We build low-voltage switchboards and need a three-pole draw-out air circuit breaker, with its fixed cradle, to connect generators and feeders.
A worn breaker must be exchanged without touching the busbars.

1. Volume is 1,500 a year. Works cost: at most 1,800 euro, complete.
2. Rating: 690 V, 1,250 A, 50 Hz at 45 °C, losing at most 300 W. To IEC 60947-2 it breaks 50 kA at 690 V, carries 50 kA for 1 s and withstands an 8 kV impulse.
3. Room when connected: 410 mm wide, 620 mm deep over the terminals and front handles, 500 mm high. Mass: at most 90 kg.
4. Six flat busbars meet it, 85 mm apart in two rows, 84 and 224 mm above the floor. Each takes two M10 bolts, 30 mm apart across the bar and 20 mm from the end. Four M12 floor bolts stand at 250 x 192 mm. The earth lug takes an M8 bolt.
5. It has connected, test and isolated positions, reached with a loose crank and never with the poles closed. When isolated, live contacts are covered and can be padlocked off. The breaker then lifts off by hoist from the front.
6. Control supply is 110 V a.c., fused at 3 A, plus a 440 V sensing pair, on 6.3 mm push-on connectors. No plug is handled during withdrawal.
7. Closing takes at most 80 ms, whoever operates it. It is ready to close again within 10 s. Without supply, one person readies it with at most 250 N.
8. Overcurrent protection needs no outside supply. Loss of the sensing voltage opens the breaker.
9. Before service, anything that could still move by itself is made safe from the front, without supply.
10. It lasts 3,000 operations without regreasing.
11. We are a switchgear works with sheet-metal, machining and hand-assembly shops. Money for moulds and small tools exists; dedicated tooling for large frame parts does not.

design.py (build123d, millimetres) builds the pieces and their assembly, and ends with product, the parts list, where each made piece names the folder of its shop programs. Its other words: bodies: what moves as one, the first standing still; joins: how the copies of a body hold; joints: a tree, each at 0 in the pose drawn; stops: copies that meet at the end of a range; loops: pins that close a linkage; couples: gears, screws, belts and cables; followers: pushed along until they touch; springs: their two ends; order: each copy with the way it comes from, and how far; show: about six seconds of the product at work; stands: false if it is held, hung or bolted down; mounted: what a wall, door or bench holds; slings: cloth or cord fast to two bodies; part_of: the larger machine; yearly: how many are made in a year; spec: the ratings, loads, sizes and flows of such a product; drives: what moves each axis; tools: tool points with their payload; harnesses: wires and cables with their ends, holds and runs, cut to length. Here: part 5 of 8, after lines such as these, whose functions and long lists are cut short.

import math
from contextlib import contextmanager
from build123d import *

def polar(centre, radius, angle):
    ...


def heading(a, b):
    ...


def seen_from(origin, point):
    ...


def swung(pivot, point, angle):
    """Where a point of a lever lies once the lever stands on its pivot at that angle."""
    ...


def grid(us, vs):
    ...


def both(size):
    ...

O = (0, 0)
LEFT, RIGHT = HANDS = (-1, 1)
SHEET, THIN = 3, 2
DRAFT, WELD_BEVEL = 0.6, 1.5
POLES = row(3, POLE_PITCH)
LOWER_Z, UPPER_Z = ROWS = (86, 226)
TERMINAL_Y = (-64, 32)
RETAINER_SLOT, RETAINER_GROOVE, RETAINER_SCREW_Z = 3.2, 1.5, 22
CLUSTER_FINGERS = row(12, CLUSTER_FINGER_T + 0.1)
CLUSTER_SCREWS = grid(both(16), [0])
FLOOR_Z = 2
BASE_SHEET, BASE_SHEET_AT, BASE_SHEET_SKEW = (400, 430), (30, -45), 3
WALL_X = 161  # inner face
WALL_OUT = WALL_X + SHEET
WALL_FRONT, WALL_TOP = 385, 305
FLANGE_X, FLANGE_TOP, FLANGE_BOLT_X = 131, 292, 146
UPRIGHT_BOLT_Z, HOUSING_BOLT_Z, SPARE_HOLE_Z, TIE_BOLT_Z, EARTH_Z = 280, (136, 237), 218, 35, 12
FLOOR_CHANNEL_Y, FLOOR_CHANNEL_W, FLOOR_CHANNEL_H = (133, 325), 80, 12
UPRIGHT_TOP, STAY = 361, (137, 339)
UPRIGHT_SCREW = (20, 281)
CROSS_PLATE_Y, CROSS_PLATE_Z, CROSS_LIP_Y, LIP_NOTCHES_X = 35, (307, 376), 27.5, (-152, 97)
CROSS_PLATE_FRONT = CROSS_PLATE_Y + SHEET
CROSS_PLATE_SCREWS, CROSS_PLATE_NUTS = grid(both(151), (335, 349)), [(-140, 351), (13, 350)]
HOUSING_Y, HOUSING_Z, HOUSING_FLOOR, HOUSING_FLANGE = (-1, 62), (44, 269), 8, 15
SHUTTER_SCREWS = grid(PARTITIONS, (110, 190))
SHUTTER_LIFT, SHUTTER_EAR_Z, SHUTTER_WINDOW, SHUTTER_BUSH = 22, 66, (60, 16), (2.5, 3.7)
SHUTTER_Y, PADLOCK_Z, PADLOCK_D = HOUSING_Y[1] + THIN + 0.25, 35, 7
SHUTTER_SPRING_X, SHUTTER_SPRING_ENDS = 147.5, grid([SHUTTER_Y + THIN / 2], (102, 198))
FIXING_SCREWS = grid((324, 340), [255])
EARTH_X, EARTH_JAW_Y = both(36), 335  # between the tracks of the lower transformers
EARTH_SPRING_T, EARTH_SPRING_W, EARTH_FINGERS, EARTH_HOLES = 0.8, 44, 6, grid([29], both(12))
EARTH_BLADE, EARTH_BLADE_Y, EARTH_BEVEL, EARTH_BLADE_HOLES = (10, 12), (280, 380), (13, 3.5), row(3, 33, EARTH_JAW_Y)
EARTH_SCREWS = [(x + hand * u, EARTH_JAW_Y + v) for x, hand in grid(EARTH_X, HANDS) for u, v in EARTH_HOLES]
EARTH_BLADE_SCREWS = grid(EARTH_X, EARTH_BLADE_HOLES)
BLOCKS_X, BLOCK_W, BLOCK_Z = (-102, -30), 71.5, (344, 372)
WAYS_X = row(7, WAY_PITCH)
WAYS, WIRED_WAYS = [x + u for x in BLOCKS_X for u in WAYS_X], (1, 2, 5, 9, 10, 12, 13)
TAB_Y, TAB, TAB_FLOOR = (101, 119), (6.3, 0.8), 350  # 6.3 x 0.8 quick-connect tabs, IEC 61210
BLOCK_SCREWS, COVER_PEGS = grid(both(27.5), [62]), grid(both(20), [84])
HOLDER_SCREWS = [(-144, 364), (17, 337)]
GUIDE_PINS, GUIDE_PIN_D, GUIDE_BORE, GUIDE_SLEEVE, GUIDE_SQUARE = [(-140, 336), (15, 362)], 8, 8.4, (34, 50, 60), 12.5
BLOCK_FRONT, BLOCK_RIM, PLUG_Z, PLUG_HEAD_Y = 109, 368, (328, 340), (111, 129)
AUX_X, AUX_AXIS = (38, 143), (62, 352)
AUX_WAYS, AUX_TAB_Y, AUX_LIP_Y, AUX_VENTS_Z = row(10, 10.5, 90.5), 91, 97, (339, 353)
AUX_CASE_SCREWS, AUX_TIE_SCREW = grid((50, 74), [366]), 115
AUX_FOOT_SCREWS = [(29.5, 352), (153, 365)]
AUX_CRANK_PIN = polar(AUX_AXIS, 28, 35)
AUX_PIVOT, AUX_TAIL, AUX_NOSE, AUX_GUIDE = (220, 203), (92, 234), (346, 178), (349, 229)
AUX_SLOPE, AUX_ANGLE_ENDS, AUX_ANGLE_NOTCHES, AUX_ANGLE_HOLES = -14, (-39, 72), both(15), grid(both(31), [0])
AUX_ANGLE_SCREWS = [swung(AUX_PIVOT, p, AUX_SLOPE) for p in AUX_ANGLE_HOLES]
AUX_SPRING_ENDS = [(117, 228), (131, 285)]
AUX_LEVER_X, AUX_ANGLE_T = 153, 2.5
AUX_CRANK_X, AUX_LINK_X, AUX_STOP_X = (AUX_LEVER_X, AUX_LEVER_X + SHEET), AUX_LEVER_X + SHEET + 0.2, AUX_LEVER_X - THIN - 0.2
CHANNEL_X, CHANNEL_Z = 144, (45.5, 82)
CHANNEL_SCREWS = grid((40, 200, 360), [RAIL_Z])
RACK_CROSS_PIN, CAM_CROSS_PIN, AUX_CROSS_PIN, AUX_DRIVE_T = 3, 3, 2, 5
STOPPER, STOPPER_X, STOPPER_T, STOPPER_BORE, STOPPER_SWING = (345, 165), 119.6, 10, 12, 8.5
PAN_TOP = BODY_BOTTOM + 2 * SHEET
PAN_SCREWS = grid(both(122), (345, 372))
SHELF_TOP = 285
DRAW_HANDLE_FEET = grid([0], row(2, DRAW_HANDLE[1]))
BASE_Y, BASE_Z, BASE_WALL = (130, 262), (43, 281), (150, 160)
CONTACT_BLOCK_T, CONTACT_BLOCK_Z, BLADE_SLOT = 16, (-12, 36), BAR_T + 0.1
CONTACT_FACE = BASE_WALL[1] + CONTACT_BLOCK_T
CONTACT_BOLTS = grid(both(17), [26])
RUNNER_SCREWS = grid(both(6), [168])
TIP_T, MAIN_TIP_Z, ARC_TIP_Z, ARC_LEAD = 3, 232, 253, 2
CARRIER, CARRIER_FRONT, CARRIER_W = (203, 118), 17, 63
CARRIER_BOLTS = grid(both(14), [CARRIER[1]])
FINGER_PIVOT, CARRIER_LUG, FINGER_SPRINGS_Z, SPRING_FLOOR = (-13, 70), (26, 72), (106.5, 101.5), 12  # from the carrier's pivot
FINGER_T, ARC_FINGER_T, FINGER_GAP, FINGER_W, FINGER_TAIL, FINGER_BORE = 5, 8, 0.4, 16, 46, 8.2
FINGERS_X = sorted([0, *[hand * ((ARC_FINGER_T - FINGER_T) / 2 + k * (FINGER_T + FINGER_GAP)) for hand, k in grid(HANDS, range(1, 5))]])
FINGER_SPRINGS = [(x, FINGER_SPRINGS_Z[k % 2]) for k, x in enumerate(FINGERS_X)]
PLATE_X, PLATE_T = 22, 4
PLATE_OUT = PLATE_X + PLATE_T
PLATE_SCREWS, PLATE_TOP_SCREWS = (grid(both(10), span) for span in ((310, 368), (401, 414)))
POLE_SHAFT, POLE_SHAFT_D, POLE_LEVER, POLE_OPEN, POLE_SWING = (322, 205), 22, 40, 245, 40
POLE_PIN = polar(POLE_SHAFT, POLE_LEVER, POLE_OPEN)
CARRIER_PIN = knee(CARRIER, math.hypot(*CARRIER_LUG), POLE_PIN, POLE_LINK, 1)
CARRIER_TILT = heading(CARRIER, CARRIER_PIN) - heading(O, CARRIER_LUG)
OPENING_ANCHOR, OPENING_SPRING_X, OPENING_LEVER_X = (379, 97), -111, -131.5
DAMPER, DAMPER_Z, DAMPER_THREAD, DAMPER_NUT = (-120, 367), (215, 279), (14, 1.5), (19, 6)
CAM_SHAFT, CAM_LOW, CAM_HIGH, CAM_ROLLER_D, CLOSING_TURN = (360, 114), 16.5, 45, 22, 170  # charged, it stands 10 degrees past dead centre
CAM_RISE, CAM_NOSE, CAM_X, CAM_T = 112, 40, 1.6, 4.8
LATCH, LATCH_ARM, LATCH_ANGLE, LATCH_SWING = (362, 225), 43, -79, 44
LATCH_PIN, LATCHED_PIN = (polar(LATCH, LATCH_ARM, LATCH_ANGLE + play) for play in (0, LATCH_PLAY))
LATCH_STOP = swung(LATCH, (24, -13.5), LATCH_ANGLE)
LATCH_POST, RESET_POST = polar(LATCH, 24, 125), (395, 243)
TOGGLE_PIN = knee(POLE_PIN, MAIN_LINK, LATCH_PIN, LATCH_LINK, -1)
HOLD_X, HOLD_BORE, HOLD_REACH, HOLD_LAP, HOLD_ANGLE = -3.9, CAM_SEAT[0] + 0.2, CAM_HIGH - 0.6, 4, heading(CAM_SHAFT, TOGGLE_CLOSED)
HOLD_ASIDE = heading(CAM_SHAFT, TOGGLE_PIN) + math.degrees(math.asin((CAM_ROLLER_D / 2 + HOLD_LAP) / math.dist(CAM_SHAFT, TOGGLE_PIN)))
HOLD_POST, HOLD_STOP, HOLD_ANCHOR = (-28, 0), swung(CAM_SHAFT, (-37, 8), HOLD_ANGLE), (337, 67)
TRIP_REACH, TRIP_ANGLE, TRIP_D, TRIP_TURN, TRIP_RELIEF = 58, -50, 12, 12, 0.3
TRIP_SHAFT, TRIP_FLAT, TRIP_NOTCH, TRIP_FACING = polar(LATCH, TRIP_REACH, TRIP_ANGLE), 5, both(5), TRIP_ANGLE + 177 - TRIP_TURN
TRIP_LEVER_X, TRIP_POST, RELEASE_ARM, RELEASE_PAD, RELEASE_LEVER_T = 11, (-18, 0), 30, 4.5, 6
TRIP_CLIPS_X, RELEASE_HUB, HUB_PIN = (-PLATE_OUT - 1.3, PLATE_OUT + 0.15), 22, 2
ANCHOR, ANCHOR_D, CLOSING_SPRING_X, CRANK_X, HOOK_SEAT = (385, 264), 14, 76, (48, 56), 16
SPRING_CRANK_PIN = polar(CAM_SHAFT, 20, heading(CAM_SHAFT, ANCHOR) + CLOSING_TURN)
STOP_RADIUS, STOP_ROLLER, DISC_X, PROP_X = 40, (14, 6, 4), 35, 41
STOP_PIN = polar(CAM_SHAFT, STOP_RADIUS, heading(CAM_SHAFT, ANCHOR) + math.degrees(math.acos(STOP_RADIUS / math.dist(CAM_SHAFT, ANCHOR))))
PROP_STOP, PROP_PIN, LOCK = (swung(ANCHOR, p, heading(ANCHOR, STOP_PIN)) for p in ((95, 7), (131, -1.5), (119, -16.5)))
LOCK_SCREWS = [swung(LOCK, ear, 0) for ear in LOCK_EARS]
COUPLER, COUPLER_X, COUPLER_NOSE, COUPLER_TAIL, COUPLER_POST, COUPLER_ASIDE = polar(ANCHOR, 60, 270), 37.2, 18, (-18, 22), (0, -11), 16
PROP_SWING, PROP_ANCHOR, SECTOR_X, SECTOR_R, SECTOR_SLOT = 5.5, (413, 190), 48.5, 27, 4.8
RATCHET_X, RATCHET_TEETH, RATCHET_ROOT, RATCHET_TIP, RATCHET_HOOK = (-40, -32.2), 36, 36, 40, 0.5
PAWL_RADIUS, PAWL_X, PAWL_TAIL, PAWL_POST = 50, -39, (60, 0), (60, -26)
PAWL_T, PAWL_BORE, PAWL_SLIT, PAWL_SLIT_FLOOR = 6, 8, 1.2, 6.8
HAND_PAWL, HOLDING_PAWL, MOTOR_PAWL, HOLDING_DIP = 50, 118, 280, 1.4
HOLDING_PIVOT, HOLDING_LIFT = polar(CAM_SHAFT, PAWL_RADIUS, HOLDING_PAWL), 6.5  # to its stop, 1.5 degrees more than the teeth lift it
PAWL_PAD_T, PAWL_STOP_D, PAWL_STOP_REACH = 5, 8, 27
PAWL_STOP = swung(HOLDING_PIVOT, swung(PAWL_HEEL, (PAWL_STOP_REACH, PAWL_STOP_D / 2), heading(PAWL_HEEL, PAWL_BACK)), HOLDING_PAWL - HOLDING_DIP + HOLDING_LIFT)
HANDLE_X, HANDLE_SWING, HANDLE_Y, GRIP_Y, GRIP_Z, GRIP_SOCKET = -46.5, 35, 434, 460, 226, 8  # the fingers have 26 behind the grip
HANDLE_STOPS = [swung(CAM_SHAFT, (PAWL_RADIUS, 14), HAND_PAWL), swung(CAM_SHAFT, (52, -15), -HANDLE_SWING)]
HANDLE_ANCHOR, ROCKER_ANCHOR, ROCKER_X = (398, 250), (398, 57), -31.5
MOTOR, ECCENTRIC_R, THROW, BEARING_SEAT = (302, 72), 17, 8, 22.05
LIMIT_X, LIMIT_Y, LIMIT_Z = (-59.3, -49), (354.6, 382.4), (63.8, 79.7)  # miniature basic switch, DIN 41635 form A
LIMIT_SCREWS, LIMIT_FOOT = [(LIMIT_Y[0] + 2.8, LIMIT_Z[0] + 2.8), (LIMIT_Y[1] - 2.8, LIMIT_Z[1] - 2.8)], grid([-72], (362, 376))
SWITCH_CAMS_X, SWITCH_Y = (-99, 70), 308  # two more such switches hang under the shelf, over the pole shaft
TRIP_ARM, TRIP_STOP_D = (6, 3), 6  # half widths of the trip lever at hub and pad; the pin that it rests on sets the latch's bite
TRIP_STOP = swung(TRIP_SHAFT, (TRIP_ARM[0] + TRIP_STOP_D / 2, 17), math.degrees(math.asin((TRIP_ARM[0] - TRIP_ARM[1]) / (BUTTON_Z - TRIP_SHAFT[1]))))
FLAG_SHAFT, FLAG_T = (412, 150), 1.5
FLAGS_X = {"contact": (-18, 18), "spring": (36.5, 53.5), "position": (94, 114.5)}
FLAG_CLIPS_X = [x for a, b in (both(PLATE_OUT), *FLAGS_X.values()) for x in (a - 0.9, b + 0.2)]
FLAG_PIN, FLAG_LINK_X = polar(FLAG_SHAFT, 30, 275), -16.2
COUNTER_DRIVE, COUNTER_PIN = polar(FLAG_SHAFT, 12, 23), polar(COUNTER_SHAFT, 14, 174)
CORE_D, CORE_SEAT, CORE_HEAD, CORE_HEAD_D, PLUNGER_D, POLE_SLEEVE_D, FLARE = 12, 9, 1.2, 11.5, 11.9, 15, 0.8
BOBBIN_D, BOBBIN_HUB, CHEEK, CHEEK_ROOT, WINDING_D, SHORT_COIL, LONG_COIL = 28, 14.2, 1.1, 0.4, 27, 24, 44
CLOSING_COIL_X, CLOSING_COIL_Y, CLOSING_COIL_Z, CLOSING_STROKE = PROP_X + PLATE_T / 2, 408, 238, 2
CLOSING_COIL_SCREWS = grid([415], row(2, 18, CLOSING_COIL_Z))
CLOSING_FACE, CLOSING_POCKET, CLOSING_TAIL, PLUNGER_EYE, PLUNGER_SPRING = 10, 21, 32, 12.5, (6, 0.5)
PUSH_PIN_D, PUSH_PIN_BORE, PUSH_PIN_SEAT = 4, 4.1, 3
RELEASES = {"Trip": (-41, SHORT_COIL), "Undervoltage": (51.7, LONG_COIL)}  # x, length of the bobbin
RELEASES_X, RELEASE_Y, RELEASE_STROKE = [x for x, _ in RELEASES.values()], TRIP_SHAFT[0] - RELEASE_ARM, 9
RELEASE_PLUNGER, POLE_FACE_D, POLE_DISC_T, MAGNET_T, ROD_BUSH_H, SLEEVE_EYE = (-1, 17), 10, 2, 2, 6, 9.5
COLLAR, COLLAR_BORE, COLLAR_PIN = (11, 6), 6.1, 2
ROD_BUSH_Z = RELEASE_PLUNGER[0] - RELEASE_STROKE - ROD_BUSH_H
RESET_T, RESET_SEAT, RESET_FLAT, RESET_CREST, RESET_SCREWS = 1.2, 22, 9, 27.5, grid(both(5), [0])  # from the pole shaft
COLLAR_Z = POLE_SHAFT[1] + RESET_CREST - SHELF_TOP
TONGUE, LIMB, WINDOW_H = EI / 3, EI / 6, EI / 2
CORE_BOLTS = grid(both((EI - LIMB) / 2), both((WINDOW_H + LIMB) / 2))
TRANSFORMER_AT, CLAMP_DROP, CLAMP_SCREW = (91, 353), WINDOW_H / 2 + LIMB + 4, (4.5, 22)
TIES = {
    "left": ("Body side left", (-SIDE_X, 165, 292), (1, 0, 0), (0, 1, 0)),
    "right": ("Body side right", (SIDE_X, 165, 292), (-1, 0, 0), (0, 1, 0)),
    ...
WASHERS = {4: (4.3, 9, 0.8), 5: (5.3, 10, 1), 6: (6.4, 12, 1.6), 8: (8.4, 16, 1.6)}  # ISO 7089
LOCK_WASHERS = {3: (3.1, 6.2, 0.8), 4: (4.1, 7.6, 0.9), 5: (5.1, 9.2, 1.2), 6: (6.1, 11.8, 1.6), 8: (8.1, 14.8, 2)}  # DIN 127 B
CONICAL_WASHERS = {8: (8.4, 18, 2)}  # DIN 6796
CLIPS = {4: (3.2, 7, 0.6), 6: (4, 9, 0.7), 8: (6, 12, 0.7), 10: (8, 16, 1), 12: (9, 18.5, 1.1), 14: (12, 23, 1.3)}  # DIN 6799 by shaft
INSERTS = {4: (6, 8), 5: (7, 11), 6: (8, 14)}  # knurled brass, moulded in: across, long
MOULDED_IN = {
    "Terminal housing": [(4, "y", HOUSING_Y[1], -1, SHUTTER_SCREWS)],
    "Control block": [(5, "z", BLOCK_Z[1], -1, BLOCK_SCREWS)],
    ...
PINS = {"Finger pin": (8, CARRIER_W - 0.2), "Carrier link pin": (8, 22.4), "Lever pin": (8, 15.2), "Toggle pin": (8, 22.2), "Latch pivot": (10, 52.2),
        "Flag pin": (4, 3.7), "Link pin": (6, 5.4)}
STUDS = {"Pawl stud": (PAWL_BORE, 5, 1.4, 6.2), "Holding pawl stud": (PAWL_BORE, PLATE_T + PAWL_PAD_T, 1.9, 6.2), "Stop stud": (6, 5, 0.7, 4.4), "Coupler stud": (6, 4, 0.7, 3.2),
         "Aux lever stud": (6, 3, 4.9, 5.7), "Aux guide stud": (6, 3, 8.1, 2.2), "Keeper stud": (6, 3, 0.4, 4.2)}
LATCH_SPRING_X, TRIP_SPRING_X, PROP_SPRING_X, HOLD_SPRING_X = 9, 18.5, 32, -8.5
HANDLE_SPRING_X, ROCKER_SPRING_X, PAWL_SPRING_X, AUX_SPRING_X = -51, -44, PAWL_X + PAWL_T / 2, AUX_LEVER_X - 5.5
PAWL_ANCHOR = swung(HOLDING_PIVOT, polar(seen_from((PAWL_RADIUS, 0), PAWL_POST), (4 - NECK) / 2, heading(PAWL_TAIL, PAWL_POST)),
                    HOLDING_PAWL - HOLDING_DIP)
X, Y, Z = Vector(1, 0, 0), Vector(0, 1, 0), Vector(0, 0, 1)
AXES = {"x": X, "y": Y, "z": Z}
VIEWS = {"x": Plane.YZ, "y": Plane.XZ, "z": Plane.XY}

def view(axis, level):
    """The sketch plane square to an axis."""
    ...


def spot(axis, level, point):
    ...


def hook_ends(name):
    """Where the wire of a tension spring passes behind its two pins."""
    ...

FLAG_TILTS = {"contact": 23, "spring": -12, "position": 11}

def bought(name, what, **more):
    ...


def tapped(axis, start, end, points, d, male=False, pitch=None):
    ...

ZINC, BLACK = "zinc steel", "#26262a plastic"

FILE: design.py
bought("Earth bolt", "ISO4017 M8x16", finish="brass")
bought("Conical washer M8", "conical spring washer DIN 6796 8", finish="blackened steel", material="spring steel", grams=3)
bought("Draw handle", "bow handle 10 x 88, M5", finish="black paint", material="aluminium 6061-T6", grams=30, threads=tapped("y", 0, 12, DRAW_HANDLE_FEET, 5))
bought("Standoff", "STANDOFF M3x12")
for d, (across, length) in INSERTS.items():
    bought(f"Insert M{d}", f"knurled brass mould-in insert M{d}, {across}x{length}", finish="brass", material="brass C360", threads=tapped("z", 0, length, [O], d))
for colour, shade in (("Blue", "#7fa8d8"), ("Yellow", "#e2b02c"), ("Red", "#c42a30")):
    bought(f"{colour} receptacle", f"quick-connect receptacle 6.3, {colour.lower()} sleeve", finish=f"{shade} plastic", material="brass C260", grams=2)

# ---------------------------------------------------------------- Places, in the order of assembly

PLACES, BODIES, JOINS, SPRINGS, SLINGS = {}, {"cradle": []}, [], [], []
BENCHES = [[]]  # the steps of the product, and of each group that is being built aside
HOME = Location()


def flat_at(x, point, angle=0):
    """A lever or link on its pivot."""
    return Pos(x, *point) * Rot(angle, 0, 0)


def toward(a, b):
    return spot("x", 0, polar(O, 1, heading(a, b)))


def axial(axis, level, point, sense=1, spin=0):
    """A round piece with its z along an axis."""
    return Plane(spot(axis, level, point), VIEWS[axis].x_dir, AXES[axis] * sense).location * Rot(0, 0, spin)


def place(piece, body, at):
    PLACES.setdefault(piece, []).append(at)
    copy = f"{piece}-{len(PLACES[piece])}"
    BODIES.setdefault(body, []).append(copy)
    return copy


def step(copies, way=None, travel=60, **how):
    BENCHES[-1].append({"put": copies, **({} if way is None or "path" in how else {"from": way, "travel": travel}), **how})


def put(piece, body, places=HOME, way=None, travel=60, **how):
    """One step of the order; gives the copy, or the copies for a list of places."""
    copies = [place(piece, body, at) for at in (places if isinstance(places, list) else [places])]
    step(copies, way, travel, **how)
    return copies if isinstance(places, list) else copies[0]


@contextmanager
def group(name, way=None, travel=60, **how):
    BENCHES.append([])
    yield
    steps = BENCHES.pop()
    BENCHES[-1].append({"group": name, "steps": steps})
    step(["@" + name], way, travel, **how)


def join(kind, copies, to):
    JOINS.extend([copy, to, kind] for copy in (copies if isinstance(copies, list) else [copies]))


def inserts_of(piece):
    """The size and place of each insert in a moulding."""
    return [(d, axial(axis, level, p, sense)) for d, axis, level, sense, points in MOULDED_IN[piece] for p in points]


def moulding(piece, body, at=HOME, way=None, travel=60, **how):
    """A moulding and its inserts, which leave the tool as one."""
    with group(f"{piece.lower()} {len(PLACES.get(piece, [])) + 1} with inserts", way, travel, **how):
        copy = put(piece, body, at)
        for d, axis, level, sense, points in MOULDED_IN[piece]:
            for insert in put(f"Insert M{d}", body, [at * axial(axis, level, p, sense) for p in points], -sense * AXES[axis], INSERTS[d][1] + 2):
                join("overmould", copy, insert)
    return copy


def washers(d, body, axis, level, points, sense):
    put(bought(f"Washer M{d}", f"ISO7089 M{d}"), body, [axial(axis, level, p, sense) for p in points], AXES[axis] * sense, 30)
    return level + sense * WASHERS[d][2]


def lock_washers(d, body, axis, level, points, sense):
    piece = bought(f"Spring lock washer M{d}", f"spring lock washer DIN 127 B {d}", finish=ZINC, material="spring steel")
    put(piece, body, [axial(axis, level, p, sense) for p in points], AXES[axis] * sense, 8)
    return level + sense * LOCK_WASHERS[d][2]


def screws(kind, d, length, body, axis, level, points, sense, washer=False, lock=False, **how):
    """Screws that clamp the face at level; their heads look along sense. Screws and nuts without a lock washer are set with thread-locking compound."""
    level = washers(d, body, axis, level, points, sense) if washer else level
    level = lock_washers(d, body, axis, level, points, sense) if lock else level
    standard = {"Screw": "ISO7045", "Cap screw": "ISO4762", "Bolt": "ISO4017"}[kind]
    piece = bought(f"{kind} M{d}x{length}", f"{standard} M{d}x{length}", finish=ZINC)
    return put(piece, body, [axial(axis, level, p, sense) for p in points], AXES[axis] * sense, length + 5, **how)


def nuts(d, body, axis, level, points, sense, washer=False, lock=False, **how):
    level = washers(d, body, axis, level, points, sense) if washer else level
    level = lock_washers(d, body, axis, level, points, sense) if lock else level
    return put(bought(f"Nut M{d}", f"ISO4032 M{d}", finish=ZINC), body, [axial(axis, level, p, sense) for p in points], AXES[axis] * sense, 20, **how)


def clip(shaft, body, axis, level, point, sense=1, side=90):
    """A retaining clip, pushed on from that angle of the view."""
    way = view(axis, 0).from_local_coords(polar(O, 1, side))
    piece = bought(f"Clip for {shaft}", f"DIN6799 {CLIPS[shaft][0]}")
    return put(piece, body, Plane(spot(axis, level, point), -way, AXES[axis] * sense).location, way, shaft)


def pin(piece, body, x, point, sense=1, side=90, **how):
    """A headed pin that points along sense from x, and its clip."""
    d, grip = PINS[piece]
    copy = put(piece, body, axial("x", x, point, sense), -sense * X, grip + 4, **how)
    clip(d, body, "x", x + sense * grip, point, sense, side)
    return copy


def dowel(d, length, body, level, point, sense, into, axis="x"):
    """A grooved pin, driven in so that it stands out along sense from level."""
    piece = bought(f"Grooved pin {d}x{length}", f"half-length grooved pin ISO 8745 {d}x{length}", finish="steel", material="steel C45")
    copy = put(piece, body, axial(axis, level, point, sense), sense * AXES[axis], length + 2)
    join("press", copy, into)
    return copy


def spring_post(length, body, x, point, sense, into):
    """Its neck lies in the spring's plane x."""
    piece = bought(f"Spring post 4x{length}", f"grooved pin with neck DIN 1469 C 4x{length}", finish="steel", material="steel C45")
    join("press", put(piece, body, axial("x", x, point, sense), sense * X, length + 2), into)


def clinch_nuts(d, body, axis, level, points, sense, sheet):
    """Their bodies stand on the sheet's face at level."""
    join("press", put(bought(f"Clinch nut M{d}", f"CLINCH M{d}"), body, [axial(axis, level, p, sense) for p in points], AXES[axis] * sense, 5), sheet)  # clinched


def pressed_stud(piece, body, x, point, into):
    copy = put(piece, body, axial("x", x, point, -1), -X, 10)
    join("press", copy, into)
    return copy


def hook(piece, x, body, other, ends=None, sense=1, **how):
    """A tension spring in the plane x."""
    a, b = (spot("x", x, p) for p in ends or hook_ends(piece))
    copy = put(piece, body, Plane(a, X.cross(b - a), b - a).location, sense * X, 12, **how)
    SPRINGS.append({"copy": copy, "from": [body, a], "to": [other, b]})
    return copy


def seat_spring(piece, body, other, at, length, travel):
    """A compression spring that stands on the body at its place, and is put on along its axis."""
    copy = put(piece, body, at, Plane(at).z_dir, travel)
    SPRINGS.append({"copy": copy, "from": [body, at.position], "to": [other, (at * Pos(0, 0, length)).position]})


def bush(x, point, hand, plate):
    join("press", put("Flanged bush", "breaker", axial("x", hand * x, point, hand), -hand * X, 10), plate)


def trip_bearing(hand, plate):
    at = axial("x", hand * PLATE_OUT, TRIP_SHAFT, -hand)
    rings = [place(f"Trip bearing {name} ring", body, at) for name, body in (("outer", "breaker"), ("inner", "trip shaft"))]
    step(rings, hand * X, 10)
    join("glue", rings[0], plate)  # retaining compound


def tie_mount(name, **how):
    piece, at, face, along = TIES[name]
    KEY["tie", name] = put("Tie mount", "breaker", Plane(at, along, face).location, face, 10, **how)
    join("glue", KEY["tie", name], f"{piece}-1")


SIDES = {LEFT: "left", RIGHT: "right"}
KEY = {}  # copies that joints, stops and harnesses name


def fit_cradle_frame():
    put("Base sheet", "cradle", Pos(*BASE_SHEET_AT) * Rot(0, 0, BASE_SHEET_SKEW))
    earth = (-FLANGE_BOLT_X, EARTH_Z)
    with group("cradle weldment", Z):
        walls = [put("Cradle side left", "cradle")]
        join("weld", put("Weld nut", "cradle", axial("y", SHEET, earth), Y, 3), walls[0])  # projection weld
        floors = [put(piece, "cradle", Pos(0, y, FLOOR_Z + SHEET), Z) for piece, y in zip(("Floor channel", "Front floor channel"), FLOOR_CHANNEL_Y)]
        walls += [put("Cradle side right", "cradle", HOME, X)]
        for wall, hand in zip(walls, HANDS):
            join("weld", floors, wall)  # short fillets along the channels' legs
            clinch_nuts(6, "cradle", "x", hand * WALL_OUT, [UPRIGHT_SCREW], hand, wall)
    join("rests", walls, "Base sheet-1")
    put("Earth bolt", "cradle", axial("y", washers(8, "cradle", "y", 0, [earth], -1), earth, -1), -Y, 20)
    put("Rear tie", "cradle", HOME, Y)
    ends = grid(both(FLANGE_BOLT_X), [TIE_BOLT_Z])
    screws("Bolt", 8, 16, "cradle", "y", 0, ends, -1, lock=True)
    nuts(8, "cradle", "y", 2 * SHEET, ends, 1, path=[[0, 30, 0], [0, 0, 300]])
    moulding("Terminal housing", "cradle", HOME, path=[[0, 40, 0], [0, 0, 300]])
    studs = grid(both(FLANGE_BOLT_X), HOUSING_BOLT_Z)
    screws("Bolt", 8, 30, "cradle", "y", HOUSING_FLANGE, studs, 1, washer=True)
    nuts(8, "cradle", "y", 0, studs, -1, lock=True)
    put("Earth spring", "cradle", [Pos(x, EARTH_JAW_Y) * Rot(0, 0, turn) for x, turn in grid(EARTH_X, (0, 180))], Z)
    screws("Screw", 5, 8, "cradle", "z", FLOOR_Z + SHEET + FLOOR_CHANNEL_H + EARTH_SPRING_T, EARTH_SCREWS, 1, lock=True)
    for hand in HANDS:
        with group(f"rail channel {SIDES[hand]}", path=[[-12 * hand, 0, 0], [0, WALL_FRONT, 0]]):
            channel = put("Rail channel", "cradle", Pos(hand * CHANNEL_X, CHANNEL_SCREWS[1][0], 0) * Rot(0, 0, 90 - 90 * hand))
            join("press", put("Clinch stud", "cradle", [axial("x", hand * (WALL_X - SHEET), p, hand) for p in CHANNEL_SCREWS], -hand * X, 20), channel)  # clinched
        nuts(6, "cradle", "x", hand * WALL_OUT, CHANNEL_SCREWS, hand)
        with group(f"fixing bracket {SIDES[hand]}", hand * X):
            bracket = put("Fixing bracket", "cradle", Pos(hand * WALL_OUT, 0, FIXING_SCREWS[0][1]) * Rot(0, 90 - 90 * hand, 0))
            clinch_nuts(6, "cradle", "x", hand * (WALL_OUT + SHEET), FIXING_SCREWS, hand, bracket)
        screws("Cap screw", 6, 10, "cradle", "x", hand * WALL_X, FIXING_SCREWS, -hand)


def fit_terminals():
    bars = [Pos(x, 0, z) for z in ROWS[::-1] for x in POLES]
    put("Terminal", "cradle", bars, -Y)
    for sense in HANDS:
        spots = [(x, z + sense * RETAINER_SCREW_Z) for z in ROWS[::-1] for x in POLES]
        for bar, point in zip(bars, spots):
            with group(f"retainer {len(PLACES.get('Terminal retainer', [])) + 1}", path=[[0, 0, 2 * sense], [0, -70, 0]]):
                retainer = put("Terminal retainer", "cradle", bar * Pos(0, HOUSING_Y[0], 0) * Rot(0, 90 - 90 * sense, 0))
                clinch_nuts(4, "cradle", "y", HOUSING_Y[0] - SHEET, [point], -1, retainer)
        screws("Screw", 4, 16, "cradle", "y", HOUSING_FLOOR, spots, 1)
    put("Cluster plate", "cradle", [bar * Pos(0, TERMINAL_Y[1], 0) for bar in bars], Y)
    screws("Screw", 4, 10, "cradle", "y", TERMINAL_Y[1] + SHEET, [(x + u, z) for x, z in grid(POLES, ROWS) for u, _ in CLUSTER_SCREWS], 1, lock=True)
    for sense in HANDS:  # each finger rocks on the terminal's end as the blade comes in
        sides = [bar * Rot(0, 90 - 90 * sense, 0) for bar in bars]
        for x in CLUSTER_FINGERS:
            put("Cluster finger", "cradle", [side * Pos(x, 0, 0) for side in sides], path=[[0, 0, 4.25 * sense], [0, 70, 0]])
        put("Cluster spring", "cradle", sides, Y)
    for hand in HANDS:
        spring_post(20, "cradle", hand * SHUTTER_SPRING_X, SHUTTER_SPRING_ENDS[0], -hand, f"Cradle side {SIDES[hand]}-1")
    put("Contact guard", "cradle", Pos(0, HOUSING_Y[1], 0), Y, 30)
    put("Shutter", "shutter", Pos(0, SHUTTER_Y, 0), Y, 30)
    put("Shutter bush", "cradle", [axial("y", HOUSING_Y[1] + THIN, p) for p in SHUTTER_SCREWS], Y, 10)
    screws("Screw", 4, 12, "cradle", "y", HOUSING_Y[1] + THIN + SHUTTER_BUSH[1], SHUTTER_SCREWS, 1)
    for hand in HANDS:
        hook("Shutter spring", hand * SHUTTER_SPRING_X, "cradle", "shutter", path=[[7.5 * hand, 0, 0], [0, 40, 0]])


def receptacles(colour, body, tabs, y, ways):
    for k, copy in zip(ways, put(f"{colour} receptacle", body, [Pos(WAYS[k], y, TAB_FLOOR) for k in ways], Z, 25)):
        join("press", copy, f"{tabs}-{k + 1}")  # pushed on by hand, it grips by its own spring


def fit_control_blocks():
    with group("block holder", Y):
        put("Block holder", "cradle")
        for x in BLOCKS_X:
            with group(f"control block {BLOCKS_X.index(x) + 1}", -Z):
                block = moulding("Control block", "cradle", Pos(x, 0, 0))
                for u in WAYS_X:
                    with group(f"control way {WAYS.index(x + u) + 1}", -Z, 25):
                        blade = put("Control tab", "cradle", Pos(x + u, 0, 0))
                        join("weld", put("Control contact", "cradle", Pos(x + u, 0, 0), -Z, 10), blade)  # laser spot weld
                    join("press", blade, block)
        screws("Screw", 5, 12, "cradle", "z", BLOCK_Z[1] + THIN, [(x + u, y) for x in BLOCKS_X for u, y in BLOCK_SCREWS], 1, washer=True, lock=True)
        blocks, middle = ["Control block-1", "Control block-2"], sum(BLOCKS_X) / 2
        join("glue", blocks, put("Block cover", "cradle", Pos(middle, 0, BLOCK_Z[1]), Z, 10))
        join("glue", blocks, put("Row barrier", "cradle", flat_at(middle, (BLOCK_FRONT, BLOCK_Z[0]), DRAFT), Y, 10))
    screws("Screw", 4, 10, "cradle", "y", CROSS_PLATE_FRONT + THIN, HOLDER_SCREWS, 1, lock=True)


def fit_cross_plate():
    for hand in HANDS:
        with group(f"upright {SIDES[hand]}", Z):
            post = put(f"Upright {SIDES[hand]}", "cradle")
            join("weld", put("Stay pad", "cradle", Pos(hand * STAY[0], SHEET - THIN / 2, STAY[1]) * Rot(0, 0, 90 - 90 * hand), -Y, 10), post)  # projection weld
        screws("Bolt", 8, 16, "cradle", "y", 0, [(hand * FLANGE_BOLT_X, UPRIGHT_BOLT_Z)], -1, lock=True)
        nuts(8, "cradle", "y", 2 * SHEET, [(hand * FLANGE_BOLT_X, UPRIGHT_BOLT_Z)], 1, path=[[0, 10, 0], [0, 0, 100]])
        screws("Cap screw", 6, 10, "cradle", "x", hand * (WALL_X - SHEET), [UPRIGHT_SCREW], -hand)
    with group("cross plate", Y):
        plate = put("Cross plate", "cradle")
        join("press", put("Guide bush", "cradle", [axial("y", CROSS_PLATE_Y, p, -1) for p in GUIDE_PINS], -Y, 10), plate)
        clinch_nuts(4, "cradle", "y", CROSS_PLATE_Y, CROSS_PLATE_NUTS + HOLDER_SCREWS + AUX_FOOT_SCREWS, -1, plate)
    screws("Screw", 5, 12, "cradle", "y", CROSS_PLATE_FRONT, CROSS_PLATE_SCREWS, 1, lock=True)
    fit_control_blocks()
    with group("auxiliary switch", Y):
        step([place("Aux switch", "cradle", HOME), place("Aux switch shaft", "aux rotor", axial("x", 0, AUX_AXIS))])
        for hand in HANDS:
            put(f"Aux bracket {SIDES[hand]}", "cradle", HOME, hand * X, 20)
        put("Tie screw", "cradle", [axial("x", AUX_X[1] + THIN, p) for p in AUX_CASE_SCREWS], X, AUX_TIE_SCREW + 5)
        put("Aux switch crank", "aux rotor", flat_at(AUX_CRANK_X[0], AUX_AXIS), X, 10)
        screws("Screw", 4, 8, "aux rotor", "x", AUX_CRANK_X[1], [AUX_AXIS], 1, washer=True, lock=True)
    for point, out in zip(AUX_FOOT_SCREWS, (70, 10.5)):
        screws("Screw", 4, 10, "cradle", "y", CROSS_PLATE_FRONT + THIN, [point], 1, lock=True, path=[[0, out, 0], [0, 0, 40]])
    for colour, ways in (("Red", [2]), ("Yellow", (4, 5, 10, 12, 13))):
        receptacles(colour, "cradle", "Control tab", TAB_Y[0], ways)
    for colour, numbers in (("Red", (0, 2, 4)), ("Yellow", range(5, 10))):
        join("press", put(f"{colour} receptacle", "cradle", [Pos(AUX_WAYS[k], AUX_TAB_Y, TAB_FLOOR) for k in numbers], Z, 25), "Aux switch-1")  # pushed on by hand

def fit_aux_linkage():
    wall = "Cradle side right-1"
    pressed_stud("Aux lever stud", "cradle", WALL_X, AUX_PIVOT, wall)
    pressed_stud("Aux guide stud", "cradle", WALL_X, AUX_GUIDE, wall)
    spring_post(20, "cradle", AUX_SPRING_X, AUX_SPRING_ENDS[1], -1, wall)
    with group("auxiliary lever", -X, 15):
        lever = put("Aux lever", "aux lever", flat_at(AUX_LEVER_X, AUX_PIVOT))
        spring_post(12, "aux lever", AUX_SPRING_X, AUX_SPRING_ENDS[0], -1, lever)
        put("Aux lever angle", "aux lever", flat_at(AUX_LEVER_X - AUX_ANGLE_T, AUX_PIVOT, AUX_SLOPE), -X, 10)
        screws("Cap screw", 4, 8, "aux lever", "x", AUX_LEVER_X - AUX_ANGLE_T, AUX_ANGLE_SCREWS, -1, lock=True)
        put("Aux stop link", "aux stop link", flat_at(AUX_STOP_X, AUX_GUIDE, heading(AUX_GUIDE, AUX_NOSE)), -X, 10)
        pin("Link pin", "aux lever", AUX_STOP_X - 0.2, AUX_NOSE, 1, 0)
    clip(6, "cradle", "x", WALL_X - sum(STUDS["Aux lever stud"][2:]), AUX_PIVOT, -1, 270)
    clip(6, "cradle", "x", WALL_X - sum(STUDS["Aux guide stud"][2:]), AUX_GUIDE, -1)
    put("Aux link", "aux link", flat_at(AUX_LINK_X, AUX_TAIL, heading(AUX_TAIL, AUX_CRANK_PIN)), Z, 160)
    pin("Link pin", "aux lever", AUX_LEVER_X, AUX_TAIL, 1, 180, path=[[-20, 0, 0], [0, 320, 0]])
    pin("Link pin", "aux rotor", AUX_LINK_X + THIN + 0.2, AUX_CRANK_PIN, -1)
    hook("Aux spring", AUX_SPRING_X, "aux lever", "cradle", sense=-1)


def fit_pole(number, x):
    carrier, main, arcing, rod = (f"{name} {number}" for name in ("carrier", "main fingers", "arcing finger", "pole link"))
    tilted = flat_at(x, CARRIER, CARRIER_TILT)
    with group(f"fixed contact {number}", Y, 240):
        block = put("Contact block", "breaker", Pos(x, 0, UPPER_Z))
        join("braze", [put("Blade", "breaker", Pos(x, 0, UPPER_Z), -Y, 20),
                       put("Fixed main tip", "breaker", Pos(x, CONTACT_FACE, MAIN_TIP_Z), Y, 10),
                       put("Fixed arcing tip", "breaker", Pos(x, CONTACT_FACE, ARC_TIP_Z), Y, 10)], block)
        put("Arc runner", "breaker", Pos(x, 0, 0), Z, 10)
        screws("Screw", 4, 8, "breaker", "z", UPPER_Z + CONTACT_BLOCK_Z[1] + THIN, [(x + u, y) for u, y in RUNNER_SCREWS], 1, lock=True)
    with group(f"moving contact {number}", Y, 240):
        block = put("Contact block", "breaker", Pos(x, 0, LOWER_Z) * Rot(0, 180, 0))
        join("braze", put("Blade", "breaker", Pos(x, 0, LOWER_Z), -Y, 20), block)
        for piece, body in (("Main braid", main), ("Arcing braid", arcing)):
            join("weld", put(piece, body, Pos(x, 0, 0), Y, 40), block)  # the pressed ends are resistance welded
            SLINGS.append([f"{piece}-{number}", body, "breaker"])  # it flexes, but never comes taut
        for u in FINGERS_X:
            kind, body, tip_z, lead = ("main", main, MAIN_TIP_Z, 0) if u else ("arcing", arcing, ARC_TIP_Z, ARC_LEAD)
            with group(f"finger {FINGERS_X.index(u) + 1} of pole {number}", Z, 40):
                finger = put(f"{kind.capitalize()} finger", body, tilted * Pos(u, *FINGER_PIVOT))
                seat = Pos(u, FINGER_PIVOT[0] - FINGER_W / 2 - TIP_T - lead, tip_z - CARRIER[1])
                KEY[body] = put(f"Moving {kind} tip", body, tilted * seat, -Y, 10)
                join("braze", KEY[body], finger)
            join("weld", finger, f"{kind.capitalize()} braid-{number}")
        forward = spot("x", 0, polar(O, 1, CARRIER_TILT))
        for u, z in FINGER_SPRINGS:
            seat = tilted * axial("y", FINGER_PIVOT[0] + FINGER_W / 2, (u, z))
            SPRINGS.append({"copy": put("Contact spring", carrier, seat, forward, 10), "from": [main if u else arcing, seat.position],
                            "to": [carrier, (tilted * Pos(u, SPRING_FLOOR, z)).position]})
        put("Contact carrier", carrier, tilted, forward)
        pin("Finger pin", carrier, x - PINS["Finger pin"][1] / 2, swung(CARRIER, FINGER_PIVOT, CARRIER_TILT))
        with group(f"carrier bracket {number}", -Y):
            bracket = put("Carrier bracket", "breaker", Pos(x, *CARRIER))
            clinch_nuts(6, "breaker", "y", BASE_WALL[1] + SHEET, [(x + u, z) for u, z in CARRIER_BOLTS], 1, bracket)  # the hardened kind, for stainless sheet
        put("Carrier pivot", "breaker", axial("x", x - 35, CARRIER), X, 75)
        put("Pole link", rod, flat_at(x - 4, CARRIER_PIN, heading(CARRIER_PIN, POLE_PIN)), Y, 25)
        pin("Carrier link pin", carrier, x - PINS["Carrier link pin"][1] / 2, CARRIER_PIN, 1, 0)
    bolts = [(x + u, z + side * v) for z, side in zip(ROWS, HANDS) for u, v in CONTACT_BOLTS]
    seat = washers(8, "breaker", "y", BASE_WALL[0], bolts, -1)
    put("Conical washer M8", "breaker", [axial("y", seat, p, -1) for p in bolts], -Y, 30)
    screws("Bolt", 8, 30, "breaker", "y", seat - CONICAL_WASHERS[8][2], bolts, -1)  # 12 N m, in copper
    screws("Bolt", 6, 20, "breaker", "y", BASE_WALL[0], [(x + u, z) for u, z in CARRIER_BOLTS], -1, washer=True, lock=True)


def hang_pawl(name, angle, body, sense, dip=0):
    pivot = polar(CAM_SHAFT, PAWL_RADIUS, angle)
    tail, *ends = [swung(pivot, seen_from((PAWL_RADIUS, 0), p), angle - dip) for p in (PAWL_TAIL, *hook_ends("Pawl spring"))]
    with group(name, sense * X, 15):
        KEY[name] = put("Pawl", name, flat_at(PAWL_X, pivot, angle - dip))
        hook("Pawl spring", PAWL_SPRING_X, name, body, ends, path=[10 * toward(*ends)])
        dowel(2, PAWL_T, name, PAWL_X, tail, 1, KEY[name])
    clip(PAWL_BORE, body, "x", PAWL_X + PAWL_T / 2 + sense * (PAWL_T / 2 + 0.1), pivot, sense, angle)


def fit_toggle():
    with group("toggle", path=[[0, -25, 25], [0, -110, 0]]):
        latch = put("Trip latch", "latch", flat_at(0, LATCH))
        spring_post(16, "latch", LATCH_SPRING_X, LATCH_POST, 1, latch)
        with group("roller link", -Z, 30):
            axle = put("Roller bush", "latch link", axial("x", -7.5, TOGGLE_PIN))
            put("Cam roller", "latch link", axial("x", -4.3, TOGGLE_PIN), X, 15)  # it turns on its bush
            for x, sense in ((-7.5, -1), (4.5, 1)):
                join("press", put("Latch link", "latch link", flat_at(x, LATCH_PIN, heading(LATCH_PIN, TOGGLE_PIN)), sense * X, 10), axle)
        pin("Lever pin", "latch", -7.5, LATCH_PIN, 1, 0)
        for x, sense in ((-11, -1), (8, 1)):
            put("Main link", "main link", flat_at(x, POLE_PIN, heading(POLE_PIN, TOGGLE_PIN)), sense * X, 10)
        pin("Toggle pin", "latch link", -11.1, TOGGLE_PIN, 1, 270)


def fit_charging_drive():
    with group("motor rocker", -X, 40):
        rocker = put("Motor rocker", "rocker", flat_at(ROCKER_X, CAM_SHAFT))
        pressed_stud("Pawl stud", "rocker", ROCKER_X, polar(CAM_SHAFT, PAWL_RADIUS, MOTOR_PAWL), rocker)
        spring_post(20, "rocker", ROCKER_SPRING_X, swung(CAM_SHAFT, PAWL_POST, MOTOR_PAWL), -1, rocker)
    put("Ratchet wheel", "cam shaft", flat_at(RATCHET_X[0], CAM_SHAFT), -X, 30)
    hang_pawl("motor pawl", MOTOR_PAWL, "rocker", -1)
    hang_pawl("holding pawl", HOLDING_PAWL, "breaker", -1, HOLDING_DIP)
    hook("Rocker spring", ROCKER_SPRING_X, "rocker", "breaker", sense=-1)
    put("Shaft sleeve", "cam shaft", axial("x", RATCHET_X[0], CAM_SHAFT, -1), -X, 20)
    with group("charging handle", -X, 30):
        handle = put("Charging handle", "handle", flat_at(HANDLE_X, CAM_SHAFT))
        join("press", put("Pawl stud", "handle", axial("x", HANDLE_X + 6, polar(CAM_SHAFT, PAWL_RADIUS, HAND_PAWL)), X, 10), handle)
        join("press", put("Twin spring post", "handle", axial("x", HANDLE_SPRING_X, swung(CAM_SHAFT, PAWL_POST, HAND_PAWL), -1), -X, 22), handle)
        hang_pawl("hand pawl", HAND_PAWL, "handle", 1)
    hook("Handle spring", HANDLE_SPRING_X, "handle", "breaker", sense=-1)


def fit_springs_and_flags():
    put("Flag shaft", "breaker", axial("x", 0, FLAG_SHAFT), X, 70)
    put("Spring flag", "spring flag", flat_at(0, FLAG_SHAFT, FLAG_TILTS["spring"]), X, 90)
    for hand in HANDS:
        hook("Closing spring", hand * CLOSING_SPRING_X, "breaker", "cam shaft", hook_ends("Closing spring")[::-1], hand)
    put("Position flag", "position flag", flat_at(0, FLAG_SHAFT, FLAG_TILTS["position"]), X, 30)
    for x in FLAG_CLIPS_X:
        clip(6, "breaker", "x", x, FLAG_SHAFT, 1, 0)


def fit_coil(name, length, at):
    """A wound and taped bobbin, varnished into its yoke."""
    size, cheek = "Short" if length == SHORT_COIL else "Long", at * Pos(0, 0, THIN + CHEEK)
    with group(f"{name.lower()} coil", Plane(at).z_dir, length + 5):
        spool = put(f"{size} bobbin", "breaker", at * Pos(0, 0, THIN))
        copper = put(f"{name} winding", "breaker", cheek, in_place="wound")
        join("glue", [spool, put(f"{size} tape", "breaker", cheek, in_place="wound")], copper)  # varnished
    join("glue", spool, f"{name} yoke-1")  # varnished


def fit_closing_solenoid():
    at, body = axial("y", CLOSING_COIL_Y, (CLOSING_COIL_X, CLOSING_COIL_Z)), "closing plunger"
    frame = put("Closing yoke", "breaker", at)
    join("stake", put("Closing core", "breaker", at, Y, 35), frame)
    fit_coil("Closing", SHORT_COIL, at)
    join("stake", frame, put("Plunger cap", "breaker", at * Pos(0, 0, THIN + SHORT_COIL), Y, 10))
    seat_spring("Plunger spring", "breaker", body, at * Pos(0, 0, CLOSING_FACE), CLOSING_POCKET - CLOSING_FACE, 25)
    with group(body, Y, 40):
        plunger = put("Closing plunger", body, at)
        join("press", put("Push pin", body, at, -Y, 25), plunger)
    KEY[body] = clip(PUSH_PIN_D, body, "y", CLOSING_COIL_Y - CORE_HEAD, (CLOSING_COIL_X, CLOSING_COIL_Z), -1)


def fit_release(name):
    """Its spring throws the rod onto the trip shaft's lever when the pole lets go: the magnet's under a pulse, the undervoltage coil's when its supply fails."""
    (x, length), body = RELEASES[name], f"{name.lower()} plunger"
    at, down = Pos(x, RELEASE_Y, SHELF_TOP), Rot(180, 0, 0)
    frame = put(f"{name} yoke", "breaker", at)
    guide = put("Pole sleeve", "breaker", at, -Z, 10)
    join("stake", guide, frame)
    KEY[body, "bush"] = put("Rod bush", "breaker", at * Pos(0, 0, ROD_BUSH_Z), Z, 20)
    join("press", KEY[body, "bush"], guide)
    fit_coil(name, length, at)
    with group(body, Z, 150):
        KEY[body] = put("Release plunger", body, at)
        put("Release rod", body, at, -Z, 15)  # screwed in with thread-locking compound
    with group(f"{name.lower()} pole", Z, 35):
        cap = put("Yoke cap", "breaker", at * Pos(0, 0, THIN + length))
        KEY[body, "pole"] = core = put(f"{name} core", "breaker", at * Pos(0, 0, length + 2 * THIN) * down, -Z, 10)
        join("stake", core, cap)
        if name == "Trip":
            magnet = put("Holding magnet", "breaker", at * Pos(0, 0, RELEASE_PLUNGER[1] + POLE_DISC_T), -Z, 5)
            KEY[body, "pole"] = put("Pole disc", "breaker", at * Pos(0, 0, RELEASE_PLUNGER[1]), -Z, 5)
            join("glue", [core, KEY[body, "pole"]], magnet)
    join("stake", frame, cap)
    seat_spring("Release spring", "breaker", body, at * Pos(0, 0, ROD_BUSH_Z) * down, ROD_BUSH_Z - COLLAR_Z - COLLAR[1], 90)
    collar = put("Release collar", body, at * Pos(0, 0, COLLAR_Z), -Z)
    dowel(COLLAR_PIN, 10, body, RELEASE_Y - 5, (x, SHELF_TOP + COLLAR_Z + COLLAR[1] / 2), 1, collar, "y")


def fit_control_transformer():
    (x, y), z = TRANSFORMER_AT, SHELF_TOP + CLAMP_DROP
    at, bolts = Pos(x, y, z), [(y + u, z + v) for u, v in CORE_BOLTS]
    core = put("Transformer core", "breaker", at)
    with group("transformer coil", Z, 40):
        spool = put("Transformer bobbin", "breaker", at)
        for piece, turn in (("Primary winding", 0), ("Secondary winding", 180)):
            join("glue", put(piece, "breaker", at * Rot(turn, 0, 0), in_place="wound"), spool)  # varnished
        join("glue", put("Primary wrap", "breaker", at, in_place="wound"), "Primary winding-1")  # varnished
    join("glue", spool, core)  # varnished
    put("Transformer yoke", "breaker", at, Z, 10)
    for hand in HANDS:
        put("Core clamp", "breaker", at * Rot(0, 0, 90 - 90 * hand), hand * X, 15)
    screws("Screw", 4, 30, "breaker", "x", x + TONGUE / 2 + THIN, bolts, 1)
    nuts(4, "breaker", "x", x - TONGUE / 2 - THIN, bolts, -1, lock=True)


def fit_switch(piece, at):
    heads = [(at * Pos(LIMIT_X[1], *p)).position for p in LIMIT_SCREWS]
    put("Limit bracket", "breaker", at)
    put(piece, "breaker", at, X, 10)
    screws("Screw", 3, 14, "breaker", "x", heads[0].X, [(p.Y, p.Z) for p in heads], 1)


def fit_mechanism():
    right = put("Centre plate right", "breaker")
    bush(PLATE_X, CAM_SHAFT, RIGHT, right)
    dowel(6, 24, "breaker", PLATE_X, PROP_STOP, 1, right)
    KEY["trip stop"] = dowel(TRIP_STOP_D, 16, "breaker", PLATE_OUT, TRIP_STOP, -1, right)
    spring_post(20, "breaker", LATCH_SPRING_X, RESET_POST, -1, right)
    spring_post(12, "breaker", PROP_SPRING_X, PROP_ANCHOR, 1, right)
    trip_bearing(RIGHT, right)
    step([place("Lock magnet", "breaker", axial("x", 0, LOCK)), place("Lock bolt", "lock bolt", axial("x", PLATE_X, LOCK))], X, 20)
    screws("Screw", 3, 8, "breaker", "x", PLATE_OUT + THIN, LOCK_SCREWS, 1, lock=True)
    with group("closing solenoid", X, 10):
        fit_closing_solenoid()
    screws("Screw", 4, 8, "breaker", "x", PLATE_X, CLOSING_COIL_SCREWS, -1, lock=True)
    with group("cam shaft", -X, 50):
        put("Cam shaft", "cam shaft", axial("x", 0, CAM_SHAFT))
        put("Closing cam", "cam shaft", flat_at(CAM_X, CAM_SHAFT), X, 65)
        with group("holding prop", -X, 65):
            prop = put("Holding prop", "holding prop", flat_at(HOLD_X, CAM_SHAFT, HOLD_ASIDE))
            spring_post(10, "holding prop", HOLD_SPRING_X, swung(CAM_SHAFT, HOLD_POST, HOLD_ASIDE), -1, prop)
        for hand in HANDS:
            put("Cam spacer", "cam shaft", axial("x", hand * (CAM_X + CAM_T / 2), CAM_SHAFT, hand), hand * X)
    with group("trip shaft", -X, 40):
        shaft = put("Trip shaft", "trip shaft", axial("x", 0, TRIP_SHAFT))
        lever = put("Trip lever", "trip shaft", flat_at(TRIP_LEVER_X, TRIP_SHAFT), X, 50)
        join("press", lever, shaft)
        spring_post(10, "trip shaft", TRIP_SPRING_X, swung(TRIP_SHAFT, TRIP_POST, 0), 1, lever)
    hook("Trip spring", TRIP_SPRING_X, "trip shaft", "breaker", sense=-1)
    with group("centre plate left", -X):
        left = put("Centre plate left", "breaker")
        pad = put("Pawl pad", "breaker", HOME, -X, 10)
        join("weld", pad, left)  # fillet all round, before the seats are reamed
        KEY["handle stops"] = put("Handle stop", "breaker", [axial("x", -PLATE_OUT, p, -1) for p in HANDLE_STOPS], -X, 10)
        post = put("Holding pawl stud", "breaker", axial("x", -PLATE_OUT - PAWL_PAD_T, HOLDING_PIVOT, -1), -X, 15)
        join("weld", [*KEY["handle stops"], post], left)  # plug welds, dressed flush
        KEY["pawl stop"] = dowel(PAWL_STOP_D, 16, "breaker", -PLATE_X, PAWL_STOP, -1, pad)
        bush(PLATE_X, CAM_SHAFT, LEFT, left)
        trip_bearing(LEFT, left)
        step([place(f"Bearing {name} ring", body, axial("x", -PLATE_OUT, MOTOR)) for name, body in (("outer", "breaker"), ("inner", "motor"))], -X, 10)
        join("glue", "Bearing outer ring-1", left)  # retaining compound
        dowel(6, 24, "breaker", -PLATE_OUT, HOLD_STOP, 1, left)
        spring_post(20, "breaker", HOLD_SPRING_X, HOLD_ANCHOR, 1, left)
        for length, x, point in ((16, PAWL_SPRING_X, PAWL_ANCHOR), (32, HANDLE_SPRING_X, HANDLE_ANCHOR), (24, ROCKER_SPRING_X, ROCKER_ANCHOR)):
            spring_post(length, "breaker", x, point, -1, left)
    hook("Holding spring", HOLD_SPRING_X, "holding prop", "breaker", path=[[0, 95, 0]])
    for x in TRIP_CLIPS_X:
        clip(TRIP_D, "trip shaft", "x", x, TRIP_SHAFT, 1, 270)
    with group("floor pan", -Z, 50):
        clinch_nuts(5, "breaker", "z", PAN_TOP, PAN_SCREWS + EARTH_BLADE_SCREWS, 1, put("Floor pan", "breaker", Pos(0, 0, PAN_TOP)))
        put("Earth blade", "breaker", [Pos(x, 0, PAN_TOP - SHEET) for x in EARTH_X], -Z, 10)
        screws("Screw", 5, 20, "breaker", "z", PAN_TOP - SHEET - EARTH_BLADE[1], EARTH_BLADE_SCREWS, -1, washer=True, lock=True)
        tie_mount("limit")
    screws("Screw", 5, 8, "breaker", "z", PAN_TOP - SHEET, PLATE_SCREWS, -1, lock=True)
    put("Latch spacer", "breaker", [axial("x", hand * PLATE_X, LATCH, -hand) for hand in HANDS], -Y, 50)
    fit_toggle()
    pin("Latch pivot", "breaker", -PLATE_OUT, LATCH)
    put("Latch stop", "breaker", axial("x", -PLATE_X, LATCH_STOP), -Y, 80)
    for hand in HANDS:
        screws("Screw", 5, 12, "breaker", "x", hand * PLATE_OUT, [LATCH_STOP], hand, lock=True)
    hook("Latch spring", LATCH_SPRING_X, "latch", "breaker", sense=-1)
    with group("contact flag", toward(POLE_PIN, FLAG_PIN), 150):
        put("Contact flag", "contact flag", flat_at(0, FLAG_SHAFT, FLAG_TILTS["contact"]))
        put("Flag link", "flag link", flat_at(FLAG_LINK_X, POLE_PIN, heading(POLE_PIN, FLAG_PIN)), -Z, 30)
        pin("Flag pin", "contact flag", FLAGS_X["contact"][0], FLAG_PIN, 1, 270)
        put("Counter link", "counter link", flat_at(FLAG_LINK_X, COUNTER_DRIVE), Z, 30)
        pin("Flag pin", "contact flag", FLAGS_X["contact"][0], COUNTER_DRIVE, 1, 270)
    fit_charging_drive()
    with group("stop disc", X, 30):
        disc = put("Stop disc", "cam shaft", flat_at(DISC_X, CAM_SHAFT))
        _, seat, collar, grip = STUDS["Stop stud"]
        join("press", put("Stop stud", "cam shaft", axial("x", DISC_X + seat, STOP_PIN), X, 10), disc)
        put("Stop roller", "cam shaft", axial("x", PROP_X, STOP_PIN), X, 10)  # it turns on its stud
        clip(6, "cam shaft", "x", DISC_X + seat + collar + grip, STOP_PIN)
    put("Shaft sleeve", "cam shaft", axial("x", -RATCHET_X[0], CAM_SHAFT), X, 20)
    for hand in HANDS:
        with group(f"spring crank {SIDES[hand]}", hand * X, 15):
            web = put("Spring crank", "cam shaft", flat_at(min(hand * x for x in CRANK_X), CAM_SHAFT))
            put("Hook bush", "cam shaft", axial("x", 0, SPRING_CRANK_PIN, hand), hand * X, 10)  # it turns on its pin
            join("press", put("Spring crank pin", "cam shaft", axial("x", 0, SPRING_CRANK_PIN, hand), hand * X, 40), web)
        join("press", web, "Cam shaft-1")
        dowel(CAM_CROSS_PIN, 30, "cam shaft", CAM_SHAFT[0] - 15, (hand * sum(CRANK_X) / 2, CAM_SHAFT[1]), 1, web, "y")
    with group("limit switch", path=[[-10, 0, 0], [0, -55, 0], [-60, 0, 0]]):
        fit_switch("Limit switch", HOME)
    screws("Bolt", 4, 8, "breaker", "z", PAN_TOP + THIN, LIMIT_FOOT, 1, washer=True, lock=True)
    put("Spring anchor", "breaker", axial("x", 0, ANCHOR), -X, 170)
    with group("closing prop", X, 110):
        prop = put("Closing prop", "prop", flat_at(PROP_X, ANCHOR))
        pressed_stud("Coupler stud", "prop", PROP_X, COUPLER, prop)
        with group("closing coupler", -X, 15):
            coupler = put("Closing coupler", "coupler", flat_at(COUPLER_X, COUPLER))
            spring_post(16, "coupler", PROP_SPRING_X, swung(COUPLER, COUPLER_POST, 0), -1, coupler)
        clip(6, "prop", "x", PROP_X - sum(STUDS["Coupler stud"][2:]), COUPLER, -1, 0)
        dowel(4, 12, "prop", PROP_X, PROP_PIN, 1, prop)
    hook("Prop spring", PROP_SPRING_X, "coupler", "breaker", path=[[0, 80, 0]])
    for x, hand in zip(RELEASES_X, HANDS):
        lever = put("Release lever", "trip shaft", flat_at(x - RELEASE_LEVER_T / 2, TRIP_SHAFT), hand * X, 10)
        join("press", lever, shaft)
        dowel(HUB_PIN, RELEASE_HUB, "trip shaft", TRIP_SHAFT[1] - RELEASE_HUB / 2, (x, TRIP_SHAFT[0]), 1, lever, "z")
    for x in (PROP_X - 0.1 - CLIPS[ANCHOR_D][2], PROP_X + PLATE_T + 0.1):
        clip(ANCHOR_D, "breaker", "x", x, ANCHOR)
    fit_springs_and_flags()


def fit_pole_shaft():
    with group("pole shaft", Y):
        shaft = put("Pole shaft", "pole shaft", axial("x", 0, POLE_SHAFT))
        seats = [("Pole lever", x + u) for x in POLES for u in (-7.5, 4.5)] + [("Switch cam", x) for x in SWITCH_CAMS_X]
        seats += [("Racking interlock", STOPPER_X + 2), ("Coupler cam", COUPLER_X - 0.5), ("Damper lever", DAMPER[0])]
        for piece, x in sorted(seats, key=lambda seat: abs(seat[1])):
            join("weld", put(piece, "pole shaft", flat_at(x, POLE_SHAFT), X if x > 0 else -X, 150), shaft)  # fillet on one face
        with group("opening lever", -X, 45):
            lever = put("Opening lever", "pole shaft", flat_at(OPENING_LEVER_X, POLE_SHAFT))
            join("press", put("Opening spring pin", "pole shaft", axial("x", OPENING_LEVER_X + 6, POLE_PIN), X, 10), lever)
        join("weld", lever, shaft)
        put("Reset leaf", "pole shaft", [flat_at(x, POLE_SHAFT) for x in RELEASES_X], Z, 10)
        screws("Screw", 4, 10, "pole shaft", "z", POLE_SHAFT[1] + RESET_FLAT + RESET_T, [(x + u, POLE_SHAFT[0] + v) for x in RELEASES_X for u, v in RESET_SCREWS], 1, lock=True)
